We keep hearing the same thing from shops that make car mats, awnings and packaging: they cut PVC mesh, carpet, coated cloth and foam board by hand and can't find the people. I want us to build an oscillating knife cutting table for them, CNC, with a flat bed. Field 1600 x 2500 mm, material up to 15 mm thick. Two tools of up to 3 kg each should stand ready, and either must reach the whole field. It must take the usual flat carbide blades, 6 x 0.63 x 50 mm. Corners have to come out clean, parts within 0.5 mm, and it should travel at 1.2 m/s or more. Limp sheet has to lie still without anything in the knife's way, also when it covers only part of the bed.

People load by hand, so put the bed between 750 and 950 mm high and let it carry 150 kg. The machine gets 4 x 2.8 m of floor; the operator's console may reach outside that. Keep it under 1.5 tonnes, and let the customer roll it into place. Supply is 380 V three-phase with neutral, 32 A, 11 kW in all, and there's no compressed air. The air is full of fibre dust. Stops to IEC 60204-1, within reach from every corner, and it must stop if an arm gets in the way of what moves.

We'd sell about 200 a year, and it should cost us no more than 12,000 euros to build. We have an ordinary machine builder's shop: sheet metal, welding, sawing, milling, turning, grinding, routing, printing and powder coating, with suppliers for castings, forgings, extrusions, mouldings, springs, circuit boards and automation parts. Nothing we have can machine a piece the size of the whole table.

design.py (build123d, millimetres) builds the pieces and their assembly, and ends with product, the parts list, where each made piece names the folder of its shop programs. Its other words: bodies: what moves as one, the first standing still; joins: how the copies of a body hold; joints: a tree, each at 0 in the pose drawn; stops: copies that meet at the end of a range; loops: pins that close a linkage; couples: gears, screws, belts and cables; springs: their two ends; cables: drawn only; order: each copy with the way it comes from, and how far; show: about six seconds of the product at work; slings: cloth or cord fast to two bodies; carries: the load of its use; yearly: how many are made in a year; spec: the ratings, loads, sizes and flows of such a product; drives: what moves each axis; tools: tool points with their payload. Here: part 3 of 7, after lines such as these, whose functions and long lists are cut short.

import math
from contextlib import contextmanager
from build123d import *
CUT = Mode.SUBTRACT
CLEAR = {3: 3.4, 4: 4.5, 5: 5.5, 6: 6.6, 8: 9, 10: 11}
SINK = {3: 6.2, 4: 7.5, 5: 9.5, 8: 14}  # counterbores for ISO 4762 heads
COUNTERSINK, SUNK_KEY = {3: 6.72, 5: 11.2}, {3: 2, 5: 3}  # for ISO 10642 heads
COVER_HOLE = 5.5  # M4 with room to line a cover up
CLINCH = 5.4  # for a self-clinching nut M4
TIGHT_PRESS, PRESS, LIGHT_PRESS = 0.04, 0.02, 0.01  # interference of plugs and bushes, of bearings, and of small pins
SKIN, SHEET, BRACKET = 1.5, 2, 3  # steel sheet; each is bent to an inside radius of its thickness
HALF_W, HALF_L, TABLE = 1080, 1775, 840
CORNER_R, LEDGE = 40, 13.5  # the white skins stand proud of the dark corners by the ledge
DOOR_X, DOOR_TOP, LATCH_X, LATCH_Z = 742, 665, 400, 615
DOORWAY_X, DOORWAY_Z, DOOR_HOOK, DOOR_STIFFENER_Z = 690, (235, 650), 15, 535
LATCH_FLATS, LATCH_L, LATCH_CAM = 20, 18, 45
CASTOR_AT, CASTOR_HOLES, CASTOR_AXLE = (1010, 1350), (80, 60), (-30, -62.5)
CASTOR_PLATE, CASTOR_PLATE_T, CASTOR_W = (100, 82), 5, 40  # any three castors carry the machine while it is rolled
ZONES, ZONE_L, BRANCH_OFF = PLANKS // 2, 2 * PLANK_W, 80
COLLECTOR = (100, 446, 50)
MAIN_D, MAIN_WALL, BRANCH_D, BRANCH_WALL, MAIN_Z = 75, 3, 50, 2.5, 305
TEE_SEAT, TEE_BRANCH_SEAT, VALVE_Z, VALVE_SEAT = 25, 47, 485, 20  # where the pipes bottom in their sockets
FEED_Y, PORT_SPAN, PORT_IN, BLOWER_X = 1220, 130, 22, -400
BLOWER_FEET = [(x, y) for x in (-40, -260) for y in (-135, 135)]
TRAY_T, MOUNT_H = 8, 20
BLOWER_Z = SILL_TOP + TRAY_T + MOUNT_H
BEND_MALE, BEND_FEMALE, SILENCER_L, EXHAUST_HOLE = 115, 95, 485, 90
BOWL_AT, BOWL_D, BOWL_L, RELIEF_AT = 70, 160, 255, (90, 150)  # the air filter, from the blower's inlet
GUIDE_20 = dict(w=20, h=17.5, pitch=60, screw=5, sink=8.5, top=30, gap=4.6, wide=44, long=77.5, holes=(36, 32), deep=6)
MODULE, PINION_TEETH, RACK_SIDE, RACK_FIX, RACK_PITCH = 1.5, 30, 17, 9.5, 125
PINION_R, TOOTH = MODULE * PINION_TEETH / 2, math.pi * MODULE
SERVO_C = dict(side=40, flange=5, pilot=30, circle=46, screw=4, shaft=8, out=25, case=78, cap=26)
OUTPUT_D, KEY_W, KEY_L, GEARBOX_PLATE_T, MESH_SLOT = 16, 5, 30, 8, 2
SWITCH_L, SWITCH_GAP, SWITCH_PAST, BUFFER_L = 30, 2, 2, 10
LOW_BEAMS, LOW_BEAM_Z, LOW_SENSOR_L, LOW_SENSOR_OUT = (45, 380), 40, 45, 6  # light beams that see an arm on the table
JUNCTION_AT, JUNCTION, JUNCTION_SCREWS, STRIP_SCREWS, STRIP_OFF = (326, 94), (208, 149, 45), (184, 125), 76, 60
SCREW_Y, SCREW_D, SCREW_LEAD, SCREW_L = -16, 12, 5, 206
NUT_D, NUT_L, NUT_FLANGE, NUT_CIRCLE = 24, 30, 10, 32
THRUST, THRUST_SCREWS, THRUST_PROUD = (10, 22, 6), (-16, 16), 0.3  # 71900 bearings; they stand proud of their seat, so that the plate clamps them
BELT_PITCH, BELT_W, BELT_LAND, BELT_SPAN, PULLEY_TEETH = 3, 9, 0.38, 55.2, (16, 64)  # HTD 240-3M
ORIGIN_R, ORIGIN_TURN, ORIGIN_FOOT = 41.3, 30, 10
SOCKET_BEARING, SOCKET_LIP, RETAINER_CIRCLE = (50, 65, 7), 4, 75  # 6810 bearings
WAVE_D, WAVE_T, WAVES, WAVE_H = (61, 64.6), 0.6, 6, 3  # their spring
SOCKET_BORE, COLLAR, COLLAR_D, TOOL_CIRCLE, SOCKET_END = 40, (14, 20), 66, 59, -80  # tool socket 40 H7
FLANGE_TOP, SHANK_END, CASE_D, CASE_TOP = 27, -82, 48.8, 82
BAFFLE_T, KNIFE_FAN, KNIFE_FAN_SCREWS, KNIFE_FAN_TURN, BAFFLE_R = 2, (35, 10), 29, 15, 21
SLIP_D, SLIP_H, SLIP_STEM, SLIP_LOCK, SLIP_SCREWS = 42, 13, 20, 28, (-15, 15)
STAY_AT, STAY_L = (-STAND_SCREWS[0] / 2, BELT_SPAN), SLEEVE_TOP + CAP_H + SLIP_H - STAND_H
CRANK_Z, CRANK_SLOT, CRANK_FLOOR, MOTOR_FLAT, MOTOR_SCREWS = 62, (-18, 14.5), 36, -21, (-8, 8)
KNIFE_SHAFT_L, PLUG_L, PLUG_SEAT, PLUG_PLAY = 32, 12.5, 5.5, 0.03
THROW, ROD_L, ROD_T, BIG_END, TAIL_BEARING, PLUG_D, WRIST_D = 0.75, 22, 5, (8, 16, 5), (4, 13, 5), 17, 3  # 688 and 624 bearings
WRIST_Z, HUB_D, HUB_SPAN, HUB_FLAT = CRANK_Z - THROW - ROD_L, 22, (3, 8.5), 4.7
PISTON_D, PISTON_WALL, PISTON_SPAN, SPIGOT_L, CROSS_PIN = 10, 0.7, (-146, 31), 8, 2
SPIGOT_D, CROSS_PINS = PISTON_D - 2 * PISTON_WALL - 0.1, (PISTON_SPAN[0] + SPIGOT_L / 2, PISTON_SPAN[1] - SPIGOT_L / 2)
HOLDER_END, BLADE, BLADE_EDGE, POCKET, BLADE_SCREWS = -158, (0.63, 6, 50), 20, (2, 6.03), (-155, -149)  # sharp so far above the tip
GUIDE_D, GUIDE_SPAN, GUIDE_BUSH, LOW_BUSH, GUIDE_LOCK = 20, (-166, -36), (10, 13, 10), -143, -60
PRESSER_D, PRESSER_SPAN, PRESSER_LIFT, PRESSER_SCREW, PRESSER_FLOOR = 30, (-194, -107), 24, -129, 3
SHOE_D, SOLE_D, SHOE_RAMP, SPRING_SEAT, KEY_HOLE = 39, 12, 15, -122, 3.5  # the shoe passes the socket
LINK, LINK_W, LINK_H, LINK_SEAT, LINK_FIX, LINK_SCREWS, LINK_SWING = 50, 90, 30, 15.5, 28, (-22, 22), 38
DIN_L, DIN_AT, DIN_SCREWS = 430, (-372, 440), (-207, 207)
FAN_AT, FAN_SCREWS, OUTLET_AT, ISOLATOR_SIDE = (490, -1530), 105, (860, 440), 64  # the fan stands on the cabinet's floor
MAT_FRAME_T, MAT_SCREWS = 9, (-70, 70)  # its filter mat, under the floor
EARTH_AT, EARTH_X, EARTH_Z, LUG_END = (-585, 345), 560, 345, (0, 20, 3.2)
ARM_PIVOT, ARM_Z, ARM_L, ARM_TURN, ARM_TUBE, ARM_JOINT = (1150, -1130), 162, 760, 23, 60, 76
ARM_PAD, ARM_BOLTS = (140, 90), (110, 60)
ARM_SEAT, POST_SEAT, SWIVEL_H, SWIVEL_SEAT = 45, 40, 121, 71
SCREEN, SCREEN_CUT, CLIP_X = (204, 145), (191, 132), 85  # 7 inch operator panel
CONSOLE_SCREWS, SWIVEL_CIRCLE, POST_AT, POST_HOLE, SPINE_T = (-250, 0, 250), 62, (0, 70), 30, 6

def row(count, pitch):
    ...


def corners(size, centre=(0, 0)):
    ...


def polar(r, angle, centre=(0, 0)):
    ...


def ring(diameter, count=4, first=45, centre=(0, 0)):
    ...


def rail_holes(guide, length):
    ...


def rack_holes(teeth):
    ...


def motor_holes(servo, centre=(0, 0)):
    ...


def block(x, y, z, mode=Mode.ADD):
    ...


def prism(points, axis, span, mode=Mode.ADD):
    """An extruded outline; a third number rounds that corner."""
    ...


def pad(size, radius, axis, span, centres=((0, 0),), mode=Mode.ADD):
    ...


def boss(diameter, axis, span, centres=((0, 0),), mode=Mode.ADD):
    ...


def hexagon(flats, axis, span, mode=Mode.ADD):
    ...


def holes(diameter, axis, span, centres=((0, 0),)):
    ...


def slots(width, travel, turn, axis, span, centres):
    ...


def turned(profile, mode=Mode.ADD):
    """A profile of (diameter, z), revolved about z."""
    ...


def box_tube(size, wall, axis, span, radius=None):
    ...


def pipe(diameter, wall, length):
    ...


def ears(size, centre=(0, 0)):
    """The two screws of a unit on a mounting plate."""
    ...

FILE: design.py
def make_blade_holder():  # its closed pocket holds a 6 x 0.63 blade by both edges, with the point on the axis
    seat, outer, bore = PISTON_SPAN[0], PISTON_D - 0.1, 7
    top = seat + SPIGOT_L
    with BuildPart() as holder:
        turned([(0, HOLDER_END), (outer - 1, HOLDER_END), (outer, HOLDER_END + 0.5), (outer, seat), (SPIGOT_D, seat), (SPIGOT_D, top - 0.3), (SPIGOT_D - 0.6, top),
                (bore, top), (bore, seat), (0, seat)])
        block((-BLADE[0] / 2, POCKET[0] - BLADE[0] / 2), row(2, POCKET[1]), (HOLDER_END, seat), CUT)
        holes(3, "X", (0, PISTON_D), [(0, z) for z in BLADE_SCREWS])
        holes(CROSS_PIN - LIGHT_PRESS, "X", row(2, PISTON_D), [(0, CROSS_PINS[0])])
    return holder.part


def make_connecting_rod():  # about the big end
    with BuildPart() as rod:
        with BuildSketch(Plane.XY.offset(-ROD_T / 2)) as outline:
            Circle(BIG_END[1] / 2 + 2.5)
            with Locations((0, -ROD_L)):
                Circle(4.5)
            with Locations((0, -ROD_L / 2)):
                Rectangle(6, ROD_L)
            fillet(outline.vertices().filter_by(lambda v: abs(abs(v.X) - 3) < 0.01), 3)
        extrude(amount=ROD_T)
        holes(BIG_END[1] - PRESS, "Z", row(2, ROD_T))  # still tight when the light alloy is hot
        holes(6, "Z", row(2, ROD_T), [(0, -ROD_L)])
    return rod.part


def make_eccentric():  # about the journal; the shaft lies toward +y
    journal, half, (face, back) = BIG_END[0] + 0.006, BIG_END[2] / 2, HUB_SPAN  # 8 k5
    with BuildPart() as eccentric:
        turned([(0, -half), (journal - 0.6, -half), (journal, 0.3 - half), (journal, half), (10, half), (10, face), (HUB_D, face), (HUB_D, back), (0, back)])
        block(row(2, HUB_D), (-HUB_D, -HUB_FLAT), HUB_SPAN, CUT)  # leaves 17 g mm, which balance the big end and 60 % of what reciprocates
        holes(TAIL_BEARING[0], "Z", (-half, back), [(0, THROW)])
        holes(3, "Y", (-HUB_D, THROW), [(0, sum(HUB_SPAN) / 2)])
    return eccentric.part


def make_bearing_plug():  # slips over the third bearing, and its floor stays clear of it; its bore admits oil
    outer, seat = PLUG_D + TIGHT_PRESS, TAIL_BEARING[1] + PLUG_PLAY
    with BuildPart() as plug:
        turned([(seat, 0.5), (seat + 1, 0), (outer - 1, 0), (outer, 0.5), (outer, PLUG_L), (10.5, PLUG_L), (10.5, PLUG_SEAT), (seat, PLUG_SEAT)])
    return plug.part


def make_presser_cap():
    (low, high), bore, barrel = PRESSER_SPAN, GUIDE_D + 0.15, SPRING_D - 2 * SPRING_WIRE - 0.6
    rim, floor = low + (SHOE_D - SOLE_D) / 2 * math.tan(math.radians(SHOE_RAMP)), low + PRESSER_FLOOR
    with BuildPart() as cap:
        turned([(8, low), (SOLE_D, low), (SHOE_D, rim), (SHOE_D, rim + 2), (PRESSER_D, rim + 5), (PRESSER_D, SPRING_SEAT), (barrel, SPRING_SEAT), (barrel, high - 1),
                (barrel - 2, high), (bore + 0.6, high), (bore, high - 0.3), (bore, floor), (8, floor)])
        slots(6, PRESSER_LIFT - 0.5, 90, "X", (0, PRESSER_D), [(0, PRESSER_SCREW - PRESSER_LIFT / 2)])  # rides on the stop screw's head
        holes(KEY_HOLE, "X", (0, PRESSER_D), [(0, z - PRESSER_LIFT) for z in BLADE_SCREWS])  # pushed right up, it bares the blade and both its screws
    return cap.part


SPRING_D, SPRING_WIRE, SPRING_COILS, SPRING_FREE = 29, 1.6, 4.5, 51


def make_presser_spring():
    return pipe(SPRING_D, SPRING_WIRE, SHANK_END - SPRING_SEAT)


# ================================================================ standard parts
def shank(d, length, top=0):
    tip = min(0.12 * d, 0.6)
    return [(0, -length), (d - 2 * tip, -length), (d, tip - length), (d, top)]


def make_cap_screw(d, length):  # ISO 4762
    head, key = {3: (5.5, 2.5), 4: (7, 3), 5: (8.5, 4), 6: (10, 5), 8: (13, 6)}[d]
    with BuildPart() as screw:
        turned(shank(d, length) + [(head, 0), (head, d), (0, d)])
        hexagon(key, "Z", (0.45 * d, d), CUT)
    return screw.part


def make_button_screw(d, length):  # ISO 7380
    with BuildPart() as screw:
        turned(shank(d, length) + [(1.9 * d, 0), (1.8 * d, 0.2 * d), (0.9 * d, 0.55 * d), (0, 0.55 * d)])
        hexagon({3: 2, 4: 2.5, 5: 3}[d], "Z", (0.22 * d, d), CUT)
    return screw.part


def make_sunk_screw(d, length):  # ISO 10642
    with BuildPart() as screw:
        turned(shank(d, length, (d - COUNTERSINK[d]) / 2) + [(COUNTERSINK[d], 0), (0, 0)])
        hexagon(SUNK_KEY[d], "Z", (-0.38 * d, 0), CUT)
    return screw.part


def make_set_screw(d, length):  # ISO 4026
    with BuildPart() as screw:
        turned(shank(d, length) + [(0, 0)])
        hexagon(d / 2, "Z", (-0.39 * length, 0), CUT)
    return screw.part


def make_nut(d, flats, high):
    with BuildPart() as nut:
        hexagon(flats, "Z", (0, high))
        holes(d, "Z", (0, high))
    return nut.part


def make_clinch_nut():
    with BuildPart() as nut:
        turned([(4, -0.9), (CLINCH, -0.9), (CLINCH, 0), (7.9, 0), (7.9, 2), (4, 2)])
    return nut.part


def make_pin(d, length):  # ISO 2338 m6, at its nominal size
    with BuildPart() as pin:
        boss(d, "Z", (0, length))
        chamfer(pin.edges().filter_by(GeomType.CIRCLE), d / 10)
    return pin.part


def make_stud(d, length):
    with BuildPart() as stud:
        turned(shank(d, length) + [(0, 0)])
    return stud.part


def make_ring(bore, outer, wide):
    return pipe(outer, (outer - bore) / 2, wide)


def make_inner_ring(bore, outer, wide):
    return make_ring(bore, bore + 0.32 * (outer - bore), wide)


def make_outer_ring(bore, outer, wide):  # with its balls and seals
    with BuildPart() as race:
        land, lip = outer - 0.32 * (outer - bore), bore + 0.32 * (outer - bore) + 0.1
        turned([(land, 0), (outer, 0), (outer, wide), (land, wide), (land, wide - 0.3), (lip, wide - 0.3), (lip, 0.3), (land, 0.3)])
    return race.part


def make_weld_boss():
    with BuildPart() as stud:
        boss(8, "Z", (0, LEDGE - SKIN))
        holes(4, "Z", (2, LEDGE - SKIN))
    return stud.part


def make_grommet(hole, bore, panel):
    with BuildPart() as grommet:
        turned([(bore, -panel - 1.5), (hole + 1.2, -panel - 1.5), (hole + 1.2, -panel), (hole, -panel), (hole, 0), (hole + 5, 0), (hole + 3, 2), (bore, 2)])
    return grommet.part


def make_oblong_grommet(size, radius):
    with BuildPart() as grommet:
        for grown, span, mode in ((2, (0, 1.5), Mode.ADD), (0, (-SHEET, 0), Mode.ADD), (0.6, (-SHEET - 1.5, -SHEET), Mode.ADD), (-1.5, (-SHEET - 1.5, 1.5), CUT)):
            pad([side + 2 * grown for side in size], radius + grown, "Z", span, mode=mode)
    return grommet.part


def make_edge_guard():
    with BuildPart() as guard:
        pad((SHEET + 3, 10), 1.4, "Y", row(2, 160), [(0, -3)])
        block(row(2, SHEET), row(2, 160), (-8, 0), CUT)
    return guard.part


def make_gland(thread, bore):
    with BuildPart() as gland:
        turned([(0, -8), (thread, -8), (thread, 0), (thread + 2, 3), (thread + 2, 0.8 * thread), (thread - 2, thread), (0, thread)])
        hexagon(thread + 4, "Z", (0, 3))
        holes(bore, "Z", (-8, thread))
    return gland.part


# ================================================================ bought units: floor
def make_castor_fork():
    with BuildPart() as fork:
        pad(CASTOR_PLATE, 6, "Z", (-CASTOR_PLATE_T, 0))
        boss(72, "Z", (-14, -CASTOR_PLATE_T))
        prism([(24, -14), (-26, -14), (-42, -72, 8), (-18, -72, 8)], "Y", row(2, CASTOR_W + 8))
        block((-45, 30), row(2, CASTOR_W), (-80, -19), CUT)
        boss(12, "Y", row(2, CASTOR_W + 12), [CASTOR_AXLE])
        holes(CLEAR[8], "Z", (-CASTOR_PLATE_T, 0), corners(CASTOR_HOLES))
    return fork.part


def make_castor_wheel():
    side = CASTOR_W / 2
    with BuildPart() as wheel:
        half = [(12.2, side - 0.2), (26, side - 0.2), (26, side - 5), (56, side - 5), (58, side - 1), (69, side - 1), (75, side - 3)]
        turned(half + [(d, -z) for d, z in half[::-1]])
    return wheel.part


# ================================================================ bought units: guides and drives
def rail_section(guide, play=0.0):
    w, waist, h = guide["w"] / 2 + play, 0.38 * guide["w"] + play, guide["h"]
    half = [(w, 0), (w, 0.45 * h), (waist, 0.58 * h), (waist, 0.68 * h), (w, 0.8 * h), (w, h + play)]
    return half + [(-y, z) for y, z in half[::-1]]


def make_rail(guide, length):
    along = [(x, 0) for x in rail_holes(guide, length)]
    with BuildPart() as rail:
        prism(rail_section(guide), "X", row(2, length))
        holes(1.2 * guide["screw"], "Z", (0, guide["h"]), along)
        holes(SINK[guide["screw"]], "Z", (guide["h"] - guide["sink"], guide["h"]), along)
    return rail.part


def make_rail_block(guide):
    with BuildPart() as runner:
        block(row(2, 0.65 * guide["long"]), row(2, guide["wide"]), (guide["gap"], guide["top"]))
        block(row(2, guide["long"]), row(2, guide["wide"] - 1), (guide["gap"], guide["top"] - 1))  # end caps and seals
        prism(rail_section(guide, 0.1), "X", row(2, guide["long"]), CUT)
        holes(guide["screw"], "Z", (guide["top"] - guide["deep"], guide["top"]), corners(guide["holes"]))
    return runner.part


def make_rack(teeth):  # the pitch line runs along x, and the teeth point to +y
    lean, half = math.tan(math.radians(20)), TOOTH / 4 - 0.03
    flank = [(-half - 1.25 * MODULE * lean, -1.25 * MODULE), (-half + MODULE * lean, MODULE)]
    edge = [(x + u, v) for x in row(teeth, TOOTH) for u, v in flank + [(-u, v) for u, v in flank[::-1]]]
    end, back = teeth * TOOTH / 2, MODULE - RACK_SIDE
    outline = Wire.make_polygon([(-end, back), (-end, edge[0][1]), *edge, (end, edge[0][1]), (end, back)])
    with BuildPart() as rack:
        extrude(Face(outline), amount=RACK_SIDE, dir=(0, 0, 1))
        with Locations(*[(x, -RACK_FIX, RACK_SIDE) for x in rack_holes(teeth)]):
            CounterBoreHole(3, SINK[5] / 2, 8, RACK_SIDE)
    return rack.part


def make_pinion():
    base = PINION_R * math.cos(math.radians(20))
    involute = lambda r: math.degrees(math.tan(math.acos(min(base / r, 1))) - math.acos(min(base / r, 1)))
    flank = [(r, 90 / PINION_TEETH - 0.08 + involute(PINION_R) - involute(r)) for r in (PINION_R + k * MODULE for k in (-1.25, -0.6, 0, 0.5, 1))]
    tooth = [(r, -a) for r, a in flank] + flank[::-1]
    with BuildPart() as pinion:
        prism([polar(r, a + 360 * k / PINION_TEETH) for k in range(PINION_TEETH) for r, a in tooth], "Z", (0, 18))
        boss(36, "Z", (18, 32))
        holes(OUTPUT_D, "Z", (0, 32))
        block((0, OUTPUT_D / 2 + 2.3), row(2, KEY_W), (0, 32), CUT)
        holes(5, "X", (0, 18), [(0, 25)])
    return pinion.part


def servo_body(servo, span):
    """A servo's square section, with its corners relieved for the flange screws."""
    pad((servo["side"], servo["side"]), 3, "Z", span)
    relief = 2 * (servo["side"] / 2 - servo["circle"] / math.sqrt(8) + servo["screw"] + 0.5)
    pad((relief, relief), servo["screw"], "Z", span, corners((servo["side"], servo["side"])), CUT)


def make_servo_stator(servo):
    side, case = servo["side"], servo["case"]
    with BuildPart() as stator:
        servo_body(servo, (servo["flange"], case))
        pad((side, side), 3, "Z", (0, servo["flange"]))
        boss(servo["pilot"], "Z", (-2.5, 0))
        pad((16, 14), 2, "Y", (side / 2, side / 2 + 7), [(0, case - 10)])  # keyed power socket
        holes(CLEAR[servo["screw"]], "Z", (0, servo["flange"]), motor_holes(servo))
        holes(servo["shaft"] + 0.1, "Z", (-2.5, case))
        holes(0.55 * side + 1, "Z", (servo["flange"] + 5.8, case - 7.8))
    return stator.part


def make_servo_rotor(servo):
    with BuildPart() as rotor:
        boss(servo["shaft"], "Z", (-servo["out"], servo["case"] - 0.5))
        boss(0.55 * servo["side"], "Z", (servo["flange"] + 6, servo["case"] - 8))
        if servo["shaft"] > 8:
            block((0, servo["shaft"] / 2 + 2), row(2, KEY_W), (-servo["out"], -8))
    return rotor.part


def make_servo_encoder(servo):
    side, case = servo["side"], servo["case"]
    with BuildPart() as encoder:
        servo_body(servo, (case, case + servo["cap"]))
        pad((16, 14), 2, "Y", (side / 2, side / 2 + 7), [(0, case + 14)])  # keyed signal socket
    return encoder.part


def make_gearbox_case(gearbox):
    long, motor = gearbox["long"], gearbox["motor"]
    with BuildPart() as case:
        boss(motor["side"], "Z", (0, long - 22))
        pad((motor["side"], motor["side"]), 3, "Z", (long - 22, long))
        boss(gearbox["pilot"], "Z", (-3, 0))
        holes(OUTPUT_D + 0.1, "Z", (-3, 16))
        holes(0.7 * motor["side"], "Z", (15.8, long))
        holes(motor["pilot"] + 0.1, "Z", (long - 3, long))
        holes(gearbox["screw"], "Z", (0, 12), ring(gearbox["circle"]))
        holes(motor["screw"], "Z", (long - 14, long), motor_holes(motor))
    return case.part


def make_gearbox_output(gearbox):  # shaft, key and planet carrier
    with BuildPart() as output:
        boss(OUTPUT_D, "Z", (-gearbox["out"], 16))
        block((0, OUTPUT_D / 2 + 2), row(2, KEY_W), (-gearbox["out"], KEY_L - gearbox["out"]))
        boss(0.7 * gearbox["motor"]["side"] - 1, "Z", (16, 34))
        holes(12.1, "Z", (22, 34))
    return output.part


def make_gearbox_input(gearbox):  # sun wheel and the hub for the motor's shaft
    long, motor = gearbox["long"], gearbox["motor"]
    with BuildPart() as sun:
        boss(12, "Z", (22.2, 35))
        boss(motor["shaft"] + 14, "Z", (35, long - 2.7))
        holes(motor["shaft"], "Z", (long - motor["out"], long))
        block((0, motor["shaft"] / 2 + 2.3), row(2, KEY_W), (long - motor["out"], long), CUT)
    return sun.part


def make_buffer():
    with BuildPart() as buffer:
        turned([(0, -8), (4, -8), (4, 0), (14, 0), (12, BUFFER_L), (0, BUFFER_L)])
    return buffer.part


def make_proximity_switch():
    with BuildPart() as switch:
        turned([(0, -SWITCH_L), (8, -SWITCH_L), (8, -0.5), (7, 0), (0, 0)])
    return switch.part


def make_ball_screw():  # z from the bearings' shoulder
    with BuildPart() as screw:
        turned([(0, -SCREW_L), (SCREW_D - 1, -SCREW_L), (SCREW_D, 0.5 - SCREW_L), (SCREW_D, 0), (THRUST[0], 0), (THRUST[0], 21), (8, 21), (8, 33), (0, 33)])
    return screw.part


def make_ball_nut():
    with BuildPart() as nut:
        boss(40, "Z", (0, NUT_FLANGE))
        block(row(2, 40), row(2, 30), (0, NUT_FLANGE), Mode.INTERSECT)
        boss(NUT_D, "Z", (-NUT_L, 0))
        holes(SCREW_D + 0.4, "Z", (-NUT_L, NUT_FLANGE))
        holes(CLEAR[4], "Z", (0, NUT_FLANGE), ring(NUT_CIRCLE))
    return nut.part


def make_lock_nut(thread, face, outer):
    with BuildPart() as nut:
        turned([(thread, 0), (face, 0), (face, 1), (outer, 1), (outer, 8), (thread, 8)])
        pad((3, 3), 0, "Z", (4, 8), ring(outer, 4, 0), CUT)
    return nut.part


COUPLING_Z, COUPLING_SCREWS = 21.5, (6, 19)


def make_coupling():
    with BuildPart() as coupling:
        turned([(8, 0), (20, 0), (20, 10), (17, 10), (17, 15), (20, 15), (20, 25), (8, 25)])
        holes(4, "X", (-10, 0), [(0, z) for z in COUPLING_SCREWS])
    return coupling.part


def pulley_d(teeth):
    return teeth * BELT_PITCH / math.pi - 2 * BELT_LAND


def toothed_rim(teeth, flange):
    boss(pulley_d(teeth), "Z", (3, 13))
    holes(1.9, "Z", (3, 13), ring(pulley_d(teeth) - 0.5, teeth, 180 / teeth))
    boss(flange, "Z", (2, 3))
    boss(flange, "Z", (13, COLLAR[0]))


def make_socket_pulley():
    with BuildPart() as pulley:
        toothed_rim(PULLEY_TEETH[1], 65)
        boss(54.5, "Z", (-SOCKET_LIP, 2))
        holes(SOCKET_BEARING[0] + 2 * PRESS, "Z", (-SOCKET_LIP, COLLAR[0]))
        holes(3, "X", (0, 33), [(0, 8)])
    return pulley.part


def make_motor_pulley():
    with BuildPart() as pulley:
        toothed_rim(PULLEY_TEETH[0], 19)
        boss(16, "Z", (COLLAR[0], 21))
        holes(SERVO_C["shaft"], "Z", (2, 21))
        holes(3, "X", (0, 8), [(0, 17.5)])
    return pulley.part


def make_belt():  # its teeth are left out
    small, large = (pulley_d(teeth) / 2 for teeth in PULLEY_TEETH)
    lean = math.degrees(math.asin((large - small) / BELT_SPAN))
    with BuildPart() as belt:
        for back, mode in ((1.3, Mode.ADD), (0, CUT)):
            a, b = polar(large + back, lean), polar(small + back, lean, (0, BELT_SPAN))
            with BuildSketch(Plane.XY.offset(8 - BELT_W / 2)):
                with BuildLine():
                    Line(a, b)
                    ThreePointArc(b, (0, BELT_SPAN + small + back), (-b[0], b[1]))
                    Line((-b[0], b[1]), (-a[0], a[1]))
                    ThreePointArc((-a[0], a[1]), (0, -large - back), a)
                make_face()
            extrude(amount=BELT_W, mode=mode)
    return belt.part


def make_origin_sensor():
    with BuildPart() as sensor:
        pad((8, 8), 1, "Z", (0, 30))
        pad((8, 16), 1, "Z", (0, 3), [(0, 6)])
        holes(CLEAR[3], "Z", (0, 3), [(0, ORIGIN_FOOT)])
    return sensor.part


def make_wave_spring():
    rise = (WAVE_H - WAVE_T) / 2
    rim = lambda d: Edge.make_spline([(*polar(d / 2, a), rise + rise * math.cos(math.radians(WAVES * a))) for a in range(0, 360, 5)], periodic=True)
    with BuildPart() as spring:
        extrude(Face.make_surface_from_curves(*map(rim, WAVE_D)), amount=WAVE_T, dir=(0, 0, 1))
    return spring.part


def make_knife_stator():  # z along the shaft, from the mounting face
    bore = TAIL_BEARING[0] + 0.1
    with BuildPart() as stator:
        turned([(bore, 0), (26, 0), (26, 3.5), (9, 3.5), (9, 5.5), (22, 5.5), (22, 12), (bore, 12)])
        holes(3, "Z", (0, 3.5), [(0, y) for y in MOTOR_SCREWS])
    return stator.part


def make_knife_rotor():
    shaft, end = TAIL_BEARING[0], KNIFE_SHAFT_L
    with BuildPart() as rotor:
        turned([(0, 0.5), (shaft, 0.5), (shaft, 12.2), (22.6, 12.2), (22.6, 4.5), (28, 4.5), (28, 13), (26, 14), (shaft, 14), (shaft, end), (0, end)])
    return rotor.part

def make_knife_fan():
    side, high = KNIFE_FAN
    with BuildPart() as fan:
        pad((side, side), 3, "Z", (0, high))
        holes(side - 2, "Z", (0, high))
        boss(18, "Z", (0, high - 1))
        pad((side - 1, 2), 0, "Z", (0, 1.5))
        pad((2, side - 1), 0, "Z", (0, 1.5))
        with Locations((0, 0, 5.5)):
            with PolarLocations(12, 7):
                Box(7.5, 7, 0.6, rotation=(35, 0, 0))
        holes(CLEAR[3], "Z", (0, high), corners((KNIFE_FAN_SCREWS, KNIFE_FAN_SCREWS)))
    return fan.part


def make_slip_ring_rotor():  # z from the knife's cap
    with BuildPart() as rotor:
        turned([(0, -14), (SLIP_STEM - 1, -14), (SLIP_STEM - 0.04, -13.5), (SLIP_STEM - 0.04, 0), (24, 0), (24, SLIP_H - 2), (0, SLIP_H - 2)])
    return rotor.part


def make_slip_ring_case():
    with BuildPart() as case:
        turned([(24.1, 1), (SLIP_D, 1), (SLIP_D, SLIP_H), (0, SLIP_H), (0, SLIP_H - 1.9), (24.1, SLIP_H - 1.9)])
        holes(3, "Z", (SLIP_H - 6, SLIP_H), [(x, 0) for x in SLIP_SCREWS])
    return case.part


def make_arm_stay():
    with BuildPart() as stay:
        hexagon(8, "Z", (0, STAY_L))
        turned(shank(5, 10) + [(0, 0)])
        holes(5, "Z", (STAY_L - 12, STAY_L))
    return stay.part


def make_blade():  # double-edged; the tip lies on the tool's axis
    thick, wide, long = BLADE
    rise = wide / 2 / math.tan(math.radians(35 / 2))
    with BuildPart() as blade:
        prism([(0, 0), (wide / 2, rise), (wide / 2, long), (-wide / 2, long), (-wide / 2, rise)], "X", row(2, thick))
        for way in (-1, 1):  # both flanks of the point are ground from both faces
            edge = Plane(origin=(0, 0, 0), x_dir=(1, 0, 0), z_dir=(0, way * wide / 2, rise))
            with BuildSketch(edge):
                for face in (-1, 1):
                    Polygon((face * 0.02, 0), (face * thick / 2, -way * 1.2), (face * thick, 0), (face * 0.02, way), align=None)
            extrude(amount=rise + 6, both=True, mode=CUT)
            for face in (-1, 1):  # and so are the flanks above it, for sheet of 15
                prism([(face * 0.02, way * wide / 2), (face * thick / 2, way * (wide / 2 - 1.2)), (face * thick, way * wide / 2), (face * 0.02, way * (wide / 2 + 1))],
                      "Z", (0, BLADE_EDGE), CUT)
    return blade.part


def make_air_fitting():
    with BuildPart() as fitting:
        turned([(2.5, -5), (5, -5), (5, 0), (10, 0), (10, 12), (12, 12), (12, 17), (6, 17), (6, 4), (2.5, 4)])
    return fitting.part


# ================================================================ bought units: bellows and drag chains
def make_bellows(size, span):
    """An L-shaped pleated cover along +y, open toward -x and below. Its folds grow shallow as it is drawn out."""
    sections, length, flanks = [], span[1] - span[0], 2 * size["bays"] * size["folds"]
    cloth = 2
    step = length / flanks
    angle = lambda x, z, wide: [(size["inner"], z), (size["inner"], z - wide), (x - wide, z - wide), (x - wide, size["low"]), (x, size["low"]), (x, z)]
    for k in range(flanks + 1):
        sunk = math.sqrt(size["flank"] ** 2 - step ** 2) * (k % 2)
        sections.append(Wire.make_polygon([(u, k * step - length / 2, v) for u, v in angle(size["outer"] - sunk, size["top"] - sunk, cloth)]))
    with BuildSketch() as frame:  # of 1 mm PVC, with a shoe that wraps the rail
        Polygon(*angle(size["outer"] - 1, size["top"] - 1, size["flank"] - 1), align=None)
        with Locations(Location(*size["rail"])):
            Polygon((-18, 6), (18, 6), (18, 32), (-18, 32), align=None)
            Polygon(*rail_section(GUIDE_20, 0.3), align=None, mode=CUT)
    with BuildPart() as bellows:
        add(Solid.make_loft(sections, ruled=True))
        with BuildSketch(*[Plane.XZ.offset(y) for y in row(size["bays"] - 1, length / size["bays"])]):
            add(frame.sketch)
        extrude(amount=0.5, both=True)
    return bellows.part


def link_cheeks(pin, to, male):
    """The pair of side plates from a pin to x = to: the inner ones with studs, or the outer ones with eyes."""
    half = LINK_W / 2
    for side in (-1, 1):
        layer = (side * (half - 6), side * (half - 3.1)) if male else (side * (half - 2.9), side * half)
        block((pin, to), layer, row(2, LINK_H))
        boss(LINK_H, "Y", layer, [(pin, 0)])
        boss(10 if male else 10.2, "Y", (side * (half - 4), side * half), [(pin, 0)], Mode.ADD if male else CUT)


def make_chain_link():
    with BuildPart() as link:
        link_cheeks(0, LINK / 2, False)
        link_cheeks(LINK, LINK / 2, True)
        pad((16, 6.4), 0, "Z", row(2, LINK_H), [(LINK / 2, y) for y in row(2, LINK_W - 6.4)])
        pad((12, 3), 0, "Y", row(2, LINK_W - 12.6), corners((22, LINK_H - 3), (LINK / 2, 0)))  # cross bars
    return link.part


def make_chain_end(male):
    way = -1 if male else 1
    with BuildPart() as end:
        link_cheeks(0, way * LINK_FIX, male)
        pad((18, 6), 0, "Z", row(2, LINK_H), [(way * (LINK_FIX - 1), y) for y in row(2, LINK_W - 6)])
        pad((18, LINK_W), 0, "Z", (-LINK_SEAT, 4 - LINK_SEAT), [(way * (LINK_FIX - 1), 0)])
        holes(CLEAR[4], "Z", (-LINK_SEAT, 0), [(way * LINK_FIX, y) for y in LINK_SCREWS])
    return end.part


# ================================================================ bought units: vacuum
def make_tee(branch):
    with BuildPart() as tee:
        boss(MAIN_D + 11, "Y", row(2, 130))
        boss(branch + 9, "Z", (0, TEE_BRANCH_SEAT + 30))
        holes(MAIN_D - 2 * MAIN_WALL + 1, "Y", row(2, 130))
        holes(branch - 6, "Z", (0, TEE_BRANCH_SEAT))
        holes(branch + 0.1, "Z", (TEE_BRANCH_SEAT, TEE_BRANCH_SEAT + 30))
        for side in (-1, 1):
            holes(MAIN_D + 0.1, "Y", (side * TEE_SEAT, side * 65))
    return tee.part


def make_pipe_plug():
    with BuildPart() as plug:
        turned([(MAIN_D - 8, 0), (MAIN_D, 0), (MAIN_D, 40), (MAIN_D + 8, 40), (MAIN_D + 8, 45), (0, 45), (0, 40), (MAIN_D - 8, 40)])
    return plug.part


def make_collector_plug():
    wide, _, high = COLLECTOR
    with BuildPart() as plug:
        pad((wide, high), 1, "Z", (0, 3))
        box_tube((wide - 6.5, high - 6.5), 2, "Z", (-3.5, 0), 0)
    return plug.part


def make_valve_body():
    with BuildPart() as body:
        boss(BRANCH_D + 16, "Z", row(2, 90))
        for side in (-1, 1):
            boss(BRANCH_D + 30, "Z", (side * 17, side * 39))  # union nuts: the valve comes out from between its glued ends
        boss(30, "X", (0, 45))
        pad((60, 70), 6, "X", (45, 110))  # geared actuator
        holes(BRANCH_D - 2 * BRANCH_WALL, "Z", row(2, 90))
        holes(6.1, "X", (-28.1, 44.1))
        for side in (-1, 1):
            holes(BRANCH_D + 0.1, "Z", (side * VALVE_SEAT, side * 45))
    return body.part


def make_valve_disc():
    with BuildPart() as disc:
        boss(BRANCH_D - 2 * BRANCH_WALL - 0.4, "Y", row(2, 2))
        boss(6, "X", (-28, 44))
    return disc.part


def make_blower():  # origin under the port face; impeller and motor are left whole
    port, shaft = MAIN_Z - BLOWER_Z, 254
    ports = [(y, port) for y in row(2, PORT_SPAN)]
    with BuildPart() as blower:
        boss(440, "X", (-425, -300), [(0, shaft)])  # side channel
        fillet(blower.edges().filter_by(GeomType.CIRCLE), 45)
        fins = [polar(115 if k % 4 < 2 else 100, 3.75 * k, (0, shaft)) for k in range(96)]
        prism(fins, "X", (-300, -60))
        boss(226, "X", (-60, 10), [(0, shaft)])  # fan cowl
        pad((110, 110), 8, "Z", (shaft + 90, shaft + 170), [(-170, 0)])  # terminal box
        pad((110, 116), 25, "X", (-340, 0), ports)
        pad((290, 300), 10, "Z", (0, 8), [(-150, 0)])
        holes(MAIN_D - 2 * MAIN_WALL, "X", (-320, 0), ports)
        holes(MAIN_D, "X", (-25, 0), ports)  # G2 1/2
        holes(CLEAR[8], "Z", (0, 8), BLOWER_FEET)
    return blower.part


FEED_GAP = 8  # between filter and pipe, so that the blower floats on its mounts
FILTER_L = -BLOWER_X - TEE_BRANCH_SEAT - (ZONE_L / 2 - 2 * TEE_SEAT) - FEED_GAP


def make_air_filter():  # z along the line; the bowl lies toward +x, and its element comes out through the lid at its end
    axis = [(0, BOWL_AT)]
    with BuildPart() as can:
        turned([(0, -PORT_IN), (MAIN_D, -PORT_IN), (MAIN_D, 0), (90, 0), (90, 15), (MAIN_D, 15), (MAIN_D, FILTER_L), (0, FILTER_L)])
        boss(120, "X", (-50, 60), axis)
        boss(BOWL_D, "X", (60, BOWL_L), axis)
        boss(BOWL_D + 6, "X", (BOWL_L - 12, BOWL_L), axis)
        pad((8, 20), 2, "X", (BOWL_L - 50, BOWL_L + 3), [(y, BOWL_AT) for y in row(2, BOWL_D + 6)])  # the lid's clips
        boss(44, "Z", (BOWL_AT, BOWL_AT + RELIEF_AT[0]), [(RELIEF_AT[1], 0)])
        holes(114, "X", (-47, 63), axis)
        holes(BOWL_D - 6, "X", (63, BOWL_L - 3), axis)
        holes(66, "Z", (-PORT_IN, FILTER_L))
        holes(33, "Z", (BOWL_AT, BOWL_AT + RELIEF_AT[0]), [(RELIEF_AT[1], 0)])  # G1
    return can.part


def make_exhaust_bend():  # z from the mouth of the port that it is screwed into; it turns toward +x
    high, radius = BEND_MALE - PORT_IN, 65
    with BuildPart() as bend:
        with BuildSketch(Plane.XY.offset(high - radius)) as wall:
            Circle(MAIN_D / 2 + 3)
            Circle(33, mode=CUT)
        revolve(wall.sketch, Axis((radius, 0, high - radius), (0, 1, 0)), 90)
        turned([(66, -PORT_IN), (MAIN_D, -PORT_IN), (MAIN_D, 0), (96, 0), (96, high - radius), (66, high - radius)])  # union nut
        boss(90, "X", (radius, BEND_FEMALE), [(0, high)])
        holes(66, "X", (radius, BEND_FEMALE), [(0, high)])
        holes(MAIN_D, "X", (BEND_FEMALE - 25, BEND_FEMALE), [(0, high)])  # G2 1/2
    return bend.part


def make_pipe_coupling():  # a rubber sleeve with two worm-drive bands
    with BuildPart() as sleeve:
        boss(MAIN_D + 10, "Z", row(2, 72))
        for z in row(2, 46):
            boss(MAIN_D + 12, "Z", (z - 6, z + 6))
            boss(10, "Y", row(2, 24), [(-MAIN_D / 2 - 9, z)])
        holes(MAIN_D - 1.2, "Z", row(2, 72))  # the bands squeeze its wall by 0.6
    return sleeve.part


def make_riser_seal():  # the pipe squeezes its wall from 4.8 to 4, and slides in it as the deck is levelled
    return make_grommet(BRANCH_D + 8, BRANCH_D - 1.6, 3)


def make_relief_valve():
    with BuildPart() as valve:
        turned([(25, -14), (33, -14), (33, 0), (44, 0), (44, 70), (20, 78), (20, 92), (0, 92), (0, 20), (25, 20)])
    return valve.part


def make_silencer():
    tail = SILENCER_L - 85
    with BuildPart() as silencer:
        turned([(62, -PORT_IN), (MAIN_D, -PORT_IN), (MAIN_D, 0), (90, 0), (104, 12), (104, tail - 15), (MAIN_D, tail), (MAIN_D, SILENCER_L), (62, SILENCER_L)])
    return silencer.part


def make_rubber_mount():
    with BuildPart() as mount:
        turned([(0, -10), (8, -10), (8, 0), (40, 0), (40, MOUNT_H), (8, MOUNT_H), (8, MOUNT_H - 10), (0, MOUNT_H - 10)])
    return mount.part


# ================================================================ bought units: electrics
def make_cased_unit(size, ribs=0):
    """A case on a mounting plate, with an ear at each end and cooling slots in its face."""
    wide, high, deep = size
    with BuildPart() as unit:
        pad((wide, high), 2, "Z", (0, deep))
        pad((min(wide, 40) - 6, high + 22), 2, "Z", (0, SHEET))
        holes(CLEAR[4], "Z", (0, SHEET), ears(size))
        if ribs:
            pad((wide - 16, 4), 0, "Z", (deep - 2, deep), [(0, v) for v in row(ribs, 10)], CUT)
    return unit.part


def make_din_rail():  # TS 35 x 7.5
    half = [(13.5, 0), (13.5, 6.5), (17.5, 6.5), (17.5, 7.5), (12.5, 7.5), (12.5, 1)]
    with BuildPart() as rail:
        prism(half + [(-y, z) for y, z in half[::-1]], "X", row(2, DIN_L))
        holes(COVER_HOLE, "Z", (0, 1), [(x, 0) for x in DIN_SCREWS])
    return rail.part


def make_din_unit(wide, deep, poles):
    half = [(17.5, 7.5), (17.5, 6.5), (17, 6.5), (18, 4), (45, 4), (45, deep - 22), (23, deep - 22), (23, deep)]
    with BuildPart() as unit:
        prism(half + [(-y, z) for y, z in half[::-1]], "X", row(2, wide))
        holes(4.5, "Z", (deep - 28, deep - 22), [(x, y) for x in row(poles, wide / poles) for y in (-35, 35)])  # terminal screws
    return unit.part


def make_fan():
    with BuildPart() as fan:
        pad((120, 120), 6, "Z", (0, 25))
        holes(114, "Z", (0, 25))
        boss(44, "Z", (2, 25))
        pad((116, 6), 0, "Z", (22, 25))
        pad((6, 116), 0, "Z", (22, 25))
        with Locations((0, 0, 11)):
            with PolarLocations(36, 7):
                Box(36, 26, 1.5, rotation=(35, 0, 0))
        holes(CLEAR[4], "Z", (0, 25), corners((FAN_SCREWS, FAN_SCREWS)))
    return fan.part


def make_fan_filter():  # a mat in a frame
    with BuildPart() as frame:
        box_tube((150, 150), 10, "Z", (0, MAT_FRAME_T), 12)
        pad((130, 130), 2, "Z", (6, MAT_FRAME_T))
        pad((120, 7), 0, "Z", (6, MAT_FRAME_T), [(0, y) for y in row(13, 9)], CUT)
        holes(CLEAR[4], "Z", (0, MAT_FRAME_T), [(x, 0) for x in MAT_SCREWS])
    return frame.part


def make_door_latch():  # z out of the door's face
    with BuildPart() as latch:
        boss(22, "Z", (-LATCH_L, 0))
        block(row(2, 22), row(2, LATCH_FLATS), (-LATCH_L, 0), Mode.INTERSECT)
        turned([(0, 0), (28, 0), (28, 2), (24, 5), (17, 5), (17, 0.5), (0, 0.5)])
        pad((7, 7), 1, "Z", (0.5, 5))  # for a square key
    return latch.part


def make_door_latch_cam():  # cranked forward to the back of the door's frame; its step keeps the door from lifting off its hook
    grip, root, step, edge = -2 * SKIN, -LATCH_L, -SKIN - 0.2, DOORWAY_Z[1] - LATCH_Z - 0.3
    with BuildPart() as cam:
        prism([(-9, root), (20, root), (28, step), (edge, step), (edge, grip), (LATCH_CAM, grip), (LATCH_CAM, grip - 3), (30, grip - 3), (22, root - 3), (-9, root - 3)],
              "X", row(2, 18))
        hexagon(10, "Z", (root - 7, root - 3))
    return cam.part


def make_terminal_strip():
    with BuildPart() as strip:
        pad((90, 20), 1, "Z", (0, 16))
        holes(4.5, "Z", (10, 16), [(x, y) for x in row(8, 8) for y in (-5, 5)])
        holes(4, "Z", (0, 10), [(x, 0) for x in row(2, STRIP_SCREWS)])
    return strip.part


M12_SOCKET, PLUG_OUTLET = (-10, 10), (26, 16)


def make_knife_socket():  # M12 M-coded, IEC 61076-2-111
    back, front = M12_SOCKET
    with BuildPart() as socket:
        turned([(0, back), (16, back), (16, 0), (15, 0), (15, front), (0, front)])
        hexagon(19, "Z", (0, 3))
        holes(12, "Z", (front - 8, front))
    return socket.part


def make_knife_plug():  # angled; its cable leaves toward +y
    reach, high = PLUG_OUTLET
    with BuildPart() as plug:
        turned([(0, -7), (12, -7), (12, 0), (15, 0), (15, 9), (14, 9), (14, high + 7), (0, high + 7)])
        boss(11, "Y", (0, reach), [(0, high)])
        holes(5.2, "Y", (reach - 10, reach), [(0, high)])
    return plug.part


def make_light_barrier():
    with BuildPart() as sensor:
        pad((22, 24), 8, "Y", row(2, 44), [(0, 12)])
        holes(4, "Z", (0, 9), [(0, y) for y in row(2, 20)])
        boss(7, "X", row(2, 24), [(12, 12)])  # lens
    return sensor.part


def make_low_barrier():  # z from its lens
    with BuildPart() as sensor:
        turned([(0, -LOW_SENSOR_L), (12, -LOW_SENSOR_L), (12, -1), (10, 0), (0, 0)])
    return sensor.part


def make_button_body(bezel, high):
    """A panel button's bezel, threaded barrel and contact block."""
    with BuildPart() as body:
        turned([(0, -16), (22, -16), (22, 0), (bezel, 0), (bezel, 0.6 * high), (bezel - 4, high), (0, high)])
        pad((14, 16), 1, "Z", (-42, -16))
    return body.part


def make_dome(diameter, high, neck=0):
    with BuildPart() as dome:
        with BuildSketch(Plane.XZ.shift_origin((0, 0, neck))):
            Ellipse(diameter / 2, high)
            Rectangle(diameter, high, align=(Align.MIN, Align.MIN), mode=Mode.INTERSECT)
        revolve(axis=Axis.Z)
        if neck:
            boss(0.6 * diameter, "Z", (0, neck))
    return dome.part


def make_isolator():
    with BuildPart() as switch:
        turned([(0, -16), (22, -16), (22, 0), (50, 0), (50, 7), (46, 12), (0, 12)])
        pad((64, 64), 5, "Z", (0, 4))
        pad((12, 52), 3, "Z", (12, 32))
    return switch.part


def make_isolator_contacts():
    with BuildPart() as contacts:
        pad((ISOLATOR_SIDE, ISOLATOR_SIDE), 3, "Z", (-72, -16))
        holes(6, "Z", (-72, -66), [(x, y) for x in row(4, 14) for y in row(2, 48)])  # terminal screws
    return contacts.part


def make_data_socket():
    with BuildPart() as socket:
        add(make_button_body(29, 6))
        pad((11.9, 6.9), 0, "Z", (-8, 6), mode=CUT)  # RJ45, IEC 60603-7
        pad((6.2, 4), 0, "Z", (-8, 6), [(0, -4)], CUT)
    return socket.part


def make_earth_stud():  # ISO 13918 type PT
    with BuildPart() as stud:
        turned([(0, 0), (7.5, 0), (7.5, 1), (5.3, 1), (5.3, 2), (6, 2), (6, 15.4), (4.8, 16), (0, 16)])
    return stud.part


def make_ring_lug():
    with BuildPart() as lug:
        boss(12, "Z", (0, 1))
        block(row(2, 5), (0, 12), (0, 1))
        boss(6, "Y", (10, LUG_END[1]), [(0, LUG_END[2])])
        holes(6.4, "Z", (0, 1))
    return lug.part


def make_touch_panel():
    with BuildPart() as panel:
        pad(SCREEN, 5, "Z", (0, 6))
        pad((SCREEN_CUT[0] - 1, SCREEN_CUT[1] - 1), 2, "Z", (-28, 0))
        pad((158, 112), 1, "Z", (5, 6), mode=CUT)
        holes(4, "Z", (-28, -18), [(x, 0) for x in (-CLIP_X, CLIP_X)])
    return panel.part


def make_touch_glass():
    with BuildPart() as glass:
        pad((155, 109), 1, "Z", (5, 6))
    return glass.part


def make_panel_clip():  # screwed to the panel's back, it bears on the hood from behind
    side = SCREEN_CUT[0] / 2
    with BuildPart() as clip:
        prism([(CLIP_X - 7, -30), (side + 5, -30), (side + 5, -SHEET), (side + 2, -SHEET), (side + 2, -28), (CLIP_X - 7, -28)], "Y", row(2, 24))
        holes(CLEAR[4], "Z", (-30, -28), [(CLIP_X, 0)])
    return clip.part


# ================================================================ bought units: support arm
TUBE_POCKET, JOINT_SECTION, JOINT_BORE = (ARM_TUBE + 0.2, ARM_TUBE + 0.2), (ARM_JOINT, ARM_JOINT), 36
TUBE_LOCKS = (14, 32)  # set screws, from a tube's end
KNUCKLE_D, KNUCKLE_H, TRUNNION_D, ARM_LOCK = 96, 66, 50, (0, 38)
ELBOW_SLANT = Pos(0, -11.5, -11.5) * Rot(135, 0, 0)


def make_wall_joint():  # about the arm's pivot
    wall = HALF_W - ARM_PIVOT[0]
    with BuildPart() as joint:
        pad(ARM_PAD, 8, "X", (wall, wall + 8))
        pad((ARM_JOINT, ARM_PAD[1]), 0, "X", (wall, 0))
        boss(KNUCKLE_D, "Z", row(2, ARM_PAD[1]))
        holes(KNUCKLE_D + 4, "Z", row(2, KNUCKLE_H + 0.2))
        holes(TRUNNION_D + 0.1, "Z", row(2, ARM_PAD[1]))
        holes(JOINT_BORE, "X", (wall, 0))
        holes(CLEAR[8], "X", (wall, wall + 8), corners(ARM_BOLTS))
        holes(8, "Z", (0, ARM_PAD[1]), [ARM_LOCK])
    return joint.part


def make_arm_knuckle():
    with BuildPart() as knuckle:
        pad(JOINT_SECTION, 8, "Y", (-2 * ARM_SEAT, 0))
        for side in (-1, 1):
            holes(KNUCKLE_D + 4, "Z", (side * KNUCKLE_H / 2, side * ARM_JOINT))
        boss(KNUCKLE_D, "Z", row(2, KNUCKLE_H))
        boss(TRUNNION_D, "Z", row(2, ARM_PAD[1]))
        pad(TUBE_POCKET, 5, "Y", (-2 * ARM_SEAT, -ARM_SEAT), mode=CUT)
        holes(JOINT_BORE, "Y", (-ARM_SEAT, 0))
        holes(60, "Z", row(2, 40))
        prism([(0, 0), *[polar(KNUCKLE_D, angle) for angle in (40, 110, 185)]], "Z", row(2, 24), CUT)  # the cable's way at every angle
        holes(8, "Z", (0, ARM_JOINT / 2), [(0, -ARM_SEAT - s) for s in TUBE_LOCKS])
    return knuckle.part


def make_elbow():
    half, top = ARM_JOINT / 2, POST_SEAT + 46
    with BuildPart() as elbow:
        prism([(-half, top), (-half, 15), (15, -half), (2 * ARM_SEAT, -half), (2 * ARM_SEAT, half), (half, half, 12), (half, top)], "X", (-half, half))
        pad(TUBE_POCKET, 5, "Z", (POST_SEAT, top), mode=CUT)
        pad(TUBE_POCKET, 5, "Y", (ARM_SEAT, 2 * ARM_SEAT), mode=CUT)
        prism([(-18, POST_SEAT), (-18, 1), (1, -18), (ARM_SEAT, -18), (ARM_SEAT, 18), (18, 18), (18, POST_SEAT)], "X", row(2, JOINT_BORE), CUT)
        with BuildSketch(Plane(ELBOW_SLANT)):
            Circle(13)
        extrude(amount=-10, mode=CUT)
        holes(8, "Y", (-half, 0), [(0, POST_SEAT + s) for s in TUBE_LOCKS])
        holes(8, "Z", (0, half), [(0, ARM_SEAT + s) for s in TUBE_LOCKS])
    return elbow.part


def make_elbow_lid():
    with BuildPart() as lid:
        pad((ARM_JOINT - 2, 72), 4, "Z", (0, 8))
        boss(26, "Z", (-4, 0))
    return lid.part


def make_swivel_base():  # z from the console's underside
    with BuildPart() as base:
        pad(JOINT_SECTION, 10, "Z", (-SWIVEL_H, -SWIVEL_SEAT))
        turned([(0, -SWIVEL_SEAT), (92, -SWIVEL_SEAT), (92, -30), (84, -16), (0, -16)])
        pad(TUBE_POCKET, 5, "Z", (-SWIVEL_H, -SWIVEL_SEAT), mode=CUT)
        turned([(0, -SWIVEL_SEAT), (JOINT_BORE, -SWIVEL_SEAT), (JOINT_BORE, -60.1), (62.2, -60.1), (62.2, -53.9), (56.1, -53.9), (56.1, -16), (0, -16)], CUT)
        holes(8, "Y", (-ARM_JOINT / 2, 0), [(0, -SWIVEL_SEAT - s) for s in TUBE_LOCKS])
        holes(8, "X", (-46, 0), [(0, -42)])
    return base.part


def make_swivel_flange():
    with BuildPart() as flange:
        turned([(JOINT_BORE, -60), (62, -60), (62, -54), (56, -54), (56, -16), (84, -16), (84, 0), (JOINT_BORE, 0)])
        holes(6, "Z", (-14, 0), ring(SWIVEL_CIRCLE))
    return flange.part


def make_clamping_lever():  # z from the stud's tip
    with BuildPart() as lever:
        turned([(0, 0), (8, 0), (8, 21), (16, 21), (18, 42), (0, 42)])
        prism([(0, 30), (0, 42), (-62, 52, 3), (-62, 43, 3)], "X", row(2, 10))
    return lever.part


# ================================================================ bought units, to their data sheets
LEVELLING_FOOT_M = 16  # thread diameter, M
LEVELLING_FOOT_PITCH = 2  # thread pitch
LEVELLING_FOOT_STUD = 100  # length of thread above the hexagon
LEVELLING_FOOT_D = 80  # base diameter
LEVELLING_FOOT_H = 35  # height from the floor to the hexagon's top
LEVELLING_FOOT_RIM = 5.2  # height of the base's rim
LEVELLING_FOOT_AF = 24  # hexagon for the spanner, across flats
LEVELLING_FOOT_HEX = 9  # height of the hexagon
LEVELLING_FOOT_BALL = 21  # ball diameter
LEVELLING_FOOT_PAD = 0  # thickness of the rubber pad under the base, 0 for none


def make_levelling_foot_stud():
    ball = LEVELLING_FOOT_PAD + 3 + LEVELLING_FOOT_BALL / 2 - LEVELLING_FOOT_H
    with BuildPart() as stud:
        Cylinder(LEVELLING_FOOT_M / 2, LEVELLING_FOOT_STUD, align=(Align.CENTER, Align.CENTER, Align.MIN))
        chamfer(stud.edges().sort_by(Axis.Z)[-1], LEVELLING_FOOT_PITCH * 0.6)
        with BuildSketch():
            RegularPolygon(LEVELLING_FOOT_AF / 2, 6, major_radius=False)
        extrude(amount=-LEVELLING_FOOT_HEX)
        with Locations((0, 0, ball)):
            Sphere(LEVELLING_FOOT_BALL / 2)
            Cylinder(LEVELLING_FOOT_BALL * 0.29, -LEVELLING_FOOT_HEX - ball, align=(Align.CENTER, Align.CENTER, Align.MIN))
    return stud.part


def make_levelling_foot_base():
    floor = -LEVELLING_FOOT_H
    ball = floor + LEVELLING_FOOT_PAD + 3 + LEVELLING_FOOT_BALL / 2
    top = ball + LEVELLING_FOOT_BALL * 0.24  # the socket closes over the ball and holds it
    with BuildPart() as base:
        with BuildSketch(Plane.XZ):
            with BuildLine():
                Polyline((0, floor + LEVELLING_FOOT_PAD), (LEVELLING_FOOT_D / 2, floor + LEVELLING_FOOT_PAD), (LEVELLING_FOOT_D / 2, floor + LEVELLING_FOOT_PAD + LEVELLING_FOOT_RIM), (LEVELLING_FOOT_BALL * 0.85, top - LEVELLING_FOOT_BALL * 0.2), (LEVELLING_FOOT_BALL * 0.72, top), (0, top), close=True)
            make_face()
        revolve(axis=Axis.Z)
        fillet(base.edges().filter_by(GeomType.CIRCLE).group_by(SortBy.RADIUS)[-1].sort_by(Axis.Z)[-1], LEVELLING_FOOT_RIM * 0.4)
        if LEVELLING_FOOT_PAD:  # the rubber pad, set in a little from the rim
            with Locations((0, 0, floor)):
                Cylinder(LEVELLING_FOOT_D / 2 - 1, LEVELLING_FOOT_PAD, align=(Align.CENTER, Align.CENTER, Align.MIN))
        with Locations((0, 0, ball)):
            Sphere(LEVELLING_FOOT_BALL / 2 + 0.1, mode=Mode.SUBTRACT)
    return base.part


PSU_L = 215  # length
PSU_W = 115  # width
PSU_H = 30  # height
PSU_HOLES = [[-75.0, -25.0], [-75.0, 25.0], [75.0, -25.0], [75.0, 25.0]]  # threaded holes in the base, x and y
PSU_THREAD = 4  # their thread
PSU_SCREW_IN = 4  # how deep a screw may enter the base
PSU_ENDS = 9  # screw terminals
PSU_PITCH = 9.5  # terminals, centre to centre
PSU_STEP = 17  # length of the terminals' end
PSU_VENTS = [14, 12]  # ventilation holes along and across
PSU_VENT_X = 26.5  # middle of the ventilation holes
PSU_FAN = [60]  # fan diameter; none if it cools by itself


def make_psu_supply():
    edge = PSU_L / 2 - PSU_STEP  # the cover ends here, the terminals begin
    side = -PSU_W / 2 + 3 + PSU_ENDS * PSU_PITCH / 2  # middle of the terminals
    low = Align.CENTER, Align.CENTER, Align.MIN
    with BuildPart() as supply:
        with Locations((-PSU_STEP / 2, 0, 0)):
            Box(PSU_L - PSU_STEP, PSU_W, PSU_H, align=low)
        Box(PSU_L, PSU_W, 1.5, align=low)
        with Locations((edge + PSU_STEP / 2 - 1, side, 0)):
            Box(PSU_STEP - 2, PSU_ENDS * PSU_PITCH + 1.5, PSU_H - 13, align=low)
        with Locations(*[(edge + PSU_STEP / 2 - 1, side + (k - PSU_ENDS / 2) * PSU_PITCH, 0) for k in range(PSU_ENDS + 1)]):
            Box(PSU_STEP - 2, 1.5, PSU_H - 5, align=low)
        with Locations(*[(edge + PSU_STEP / 2, side + (k + 0.5 - PSU_ENDS / 2) * PSU_PITCH, PSU_H - 13) for k in range(PSU_ENDS)]):
            Cylinder(PSU_PITCH * 0.35, 2.5, align=low)  # terminal screws
        with Locations(*[(edge + PSU_STEP / 2, side + (k + 0.5 - PSU_ENDS / 2) * PSU_PITCH, PSU_H - 10.5) for k in range(PSU_ENDS)]):
            Box(PSU_PITCH * 0.6, 1, 1.6, mode=Mode.SUBTRACT)
        with Locations(Location((edge, PSU_W / 2 - 5, PSU_H / 2), (0, 90, 0))):
            Cylinder(2.5, 4, align=low)  # trims the output voltage
        with Locations((PSU_VENT_X, 0, PSU_H)):
            with GridLocations(8, 8, *PSU_VENTS):
                Cylinder(2.5, 2, mode=Mode.SUBTRACT)
        for fan in PSU_FAN:
            with BuildSketch(Plane.XY.offset(PSU_H)):
                with Locations((-PSU_L / 2 + fan / 2 + 8, 0)):
                    for r in (1, 0.78, 0.56):
                        Circle(r * fan / 2)
                        Circle(r * fan / 2 - 4, mode=Mode.SUBTRACT)
                    Rectangle(fan, 3, mode=Mode.SUBTRACT)
                    Rectangle(3, fan, mode=Mode.SUBTRACT)
            extrude(amount=-1, mode=Mode.SUBTRACT)
        with Locations(*[(x, y, 0) for x, y in PSU_HOLES]):
            Cylinder(PSU_THREAD / 2, PSU_SCREW_IN, align=low, mode=Mode.SUBTRACT)
    return supply.part


def make_psu_terminal_cover():
    edge = PSU_L / 2 - PSU_STEP
    with BuildPart() as cover:
        with Locations((edge + 0.3, -PSU_W / 2 + 3 + PSU_ENDS * PSU_PITCH / 2, PSU_H - 0.5)):
            Box(PSU_STEP - 0.3, PSU_ENDS * PSU_PITCH + 1.5, 1.2, align=(Align.MIN, Align.CENTER, Align.MAX))
        with Locations((PSU_L / 2, -PSU_W / 2 + 3 + PSU_ENDS * PSU_PITCH / 2, PSU_H - 0.5)):
            Box(1.2, PSU_ENDS * PSU_PITCH + 1.5, 7, align=(Align.MAX, Align.CENTER, Align.MAX))
    return cover.part


ESTOP_D = 22  # threaded body in the hole
ESTOP_COLLAR = 29.5  # collar diameter
ESTOP_COLLAR_H = 11  # collar height
ESTOP_HEAD = 40  # mushroom head diameter
ESTOP_HEAD_H = 19  # head height
ESTOP_RISE = 39  # head's top above the panel, without a key
ESTOP_TRAVEL = 5  # travel to the latch
ESTOP_KEY_D = 0  # lock barrel in the head, 0 for twist release
ESTOP_PANEL = 2  # panel thickness that it is drawn for
ESTOP_MAX_PANEL = 5  # thickest panel
ESTOP_NUT = 29  # fixing ring diameter
ESTOP_NUT_H = 6  # fixing ring height
ESTOP_DEEP = 47  # depth behind the panel's front, without solder tabs
ESTOP_BLOCK_W = 10  # width of one contact block
ESTOP_BLOCK_L = 38  # length of the contact blocks
ESTOP_BLOCKS = 2  # contact blocks side by side
ESTOP_SCREW = 5.5  # head of a terminal screw, turned from behind (0: solder tabs)
ESTOP_TERM_W = 0  # solder tab's width (0: screw terminals)
ESTOP_TERM_T = 0  # solder tab's thickness
ESTOP_TERM_L = 0  # solder tab's length


def make_estop_body():
    with BuildPart() as body:
        Cylinder(ESTOP_COLLAR / 2, ESTOP_COLLAR_H, align=(Align.CENTER, Align.CENTER, Align.MIN))
        fillet(body.edges().group_by(Axis.Z)[-1], 1.2)
        Cylinder(ESTOP_D / 2, ESTOP_MAX_PANEL + ESTOP_NUT_H + 2, rotation=(180, 0, 0), align=(Align.CENTER, Align.CENTER, Align.MIN))
        with Locations((0, 0, ESTOP_COLLAR_H)):
            Cylinder(0.41 * ESTOP_D + 0.15, 2 * ESTOP_TRAVEL + 2, mode=Mode.SUBTRACT)  # the head's stem slides here
    return body.part


def make_estop_head():
    with BuildPart() as head:
        with Locations((0, 0, ESTOP_RISE - ESTOP_HEAD_H / 2)):
            Cylinder(ESTOP_HEAD / 2, ESTOP_HEAD_H)
        fillet(head.edges().group_by(Axis.Z)[-1], 0.5 * ESTOP_HEAD_H)
        fillet(head.edges().group_by(Axis.Z)[0], 1.5)
        with Locations((0, 0, ESTOP_COLLAR_H - 0.8)):
            Cylinder(0.41 * ESTOP_D, ESTOP_RISE - ESTOP_COLLAR_H - 2, align=(Align.CENTER, Align.CENTER, Align.MIN))
        if ESTOP_KEY_D:
            with Locations((0, 0, ESTOP_RISE - 1)):
                Cylinder(ESTOP_KEY_D / 2, 5, align=(Align.CENTER, Align.CENTER, Align.MIN))
            with Locations((0, 0, ESTOP_RISE + 4)):
                Box(2, 0.55 * ESTOP_KEY_D, 6, mode=Mode.SUBTRACT)  # keyway
        else:
            with BuildSketch(Plane.XY.offset(ESTOP_RISE)):  # arrows that show the way to turn
                for a in (0, 120, 240):
                    SlotArc(CenterArc((0, 0), 0.19 * ESTOP_HEAD, a, 60), 0.035 * ESTOP_HEAD)
                    with Locations(Location((0.19 * ESTOP_HEAD * math.cos(math.radians(a)), 0.19 * ESTOP_HEAD * math.sin(math.radians(a)), 0), (0, 0, a + 30))):
                        RegularPolygon(0.07 * ESTOP_HEAD, 3)
            extrude(amount=-0.7, mode=Mode.SUBTRACT)
    return head.part


def make_estop_nut():
    with BuildPart() as nut:
        with Locations((0, 0, -ESTOP_PANEL - ESTOP_NUT_H / 2)):
            Cylinder(ESTOP_NUT / 2, ESTOP_NUT_H)
            with PolarLocations(ESTOP_NUT / 2, 12):
                Cylinder(0.05 * ESTOP_NUT, ESTOP_NUT_H, mode=Mode.SUBTRACT)
            Cylinder(ESTOP_D / 2, ESTOP_NUT_H, mode=Mode.SUBTRACT)
    return nut.part


def make_estop_contacts():
    top = -ESTOP_MAX_PANEL - ESTOP_NUT_H - 2
    with BuildPart() as contacts:
        with Locations((0, 0, top - 3)):
            Box(ESTOP_COLLAR, ESTOP_COLLAR, 6)  # coupling on the body's end
        fillet(contacts.edges().filter_by(Axis.Z), 2)
        with Locations((0, 0, (top - 6 - ESTOP_DEEP) / 2)):
            with GridLocations(ESTOP_BLOCK_W, 0, ESTOP_BLOCKS, 1):
                Box(ESTOP_BLOCK_W - 0.3, ESTOP_BLOCK_L, ESTOP_DEEP + top - 6)
        if ESTOP_SCREW:
            with GridLocations(ESTOP_BLOCK_W, ESTOP_BLOCK_L, ESTOP_BLOCKS, 2):
                with Locations((0, 0, 8 - ESTOP_DEEP)):
                    Box(4.5, 12, 4.5, mode=Mode.SUBTRACT)  # the wire goes in at the block's end
            with GridLocations(ESTOP_BLOCK_W, ESTOP_BLOCK_L - 10, ESTOP_BLOCKS, 2):
                with Locations((0, 0, -ESTOP_DEEP)):
                    Cylinder(ESTOP_SCREW / 2 + 0.5, 6, mode=Mode.SUBTRACT)
                with Locations((0, 0, 2.2 - ESTOP_DEEP)):
                    Cylinder(ESTOP_SCREW / 2, 2.4)  # terminal screw, sunk
                with Locations((0, 0, 1 - ESTOP_DEEP)):
                    Box(ESTOP_SCREW, 1, 1.6, mode=Mode.SUBTRACT)
        else:
            with Locations((0, 0, -ESTOP_DEEP - ESTOP_TERM_L / 2)):
                with GridLocations(ESTOP_BLOCK_W, ESTOP_BLOCK_L - 1.6 * ESTOP_TERM_W, ESTOP_BLOCKS, 2):
                    Box(ESTOP_TERM_W, ESTOP_TERM_T, ESTOP_TERM_L)
    return contacts.part


PUSH_BEZEL = 29.5  # bezel diameter
PUSH_BEZEL_H = 11  # bezel height
PUSH_THREAD = 22  # barrel thread, major diameter
PUSH_BUTTON = 22.5  # button diameter
PUSH_RAISE = 0  # button's top above the bezel
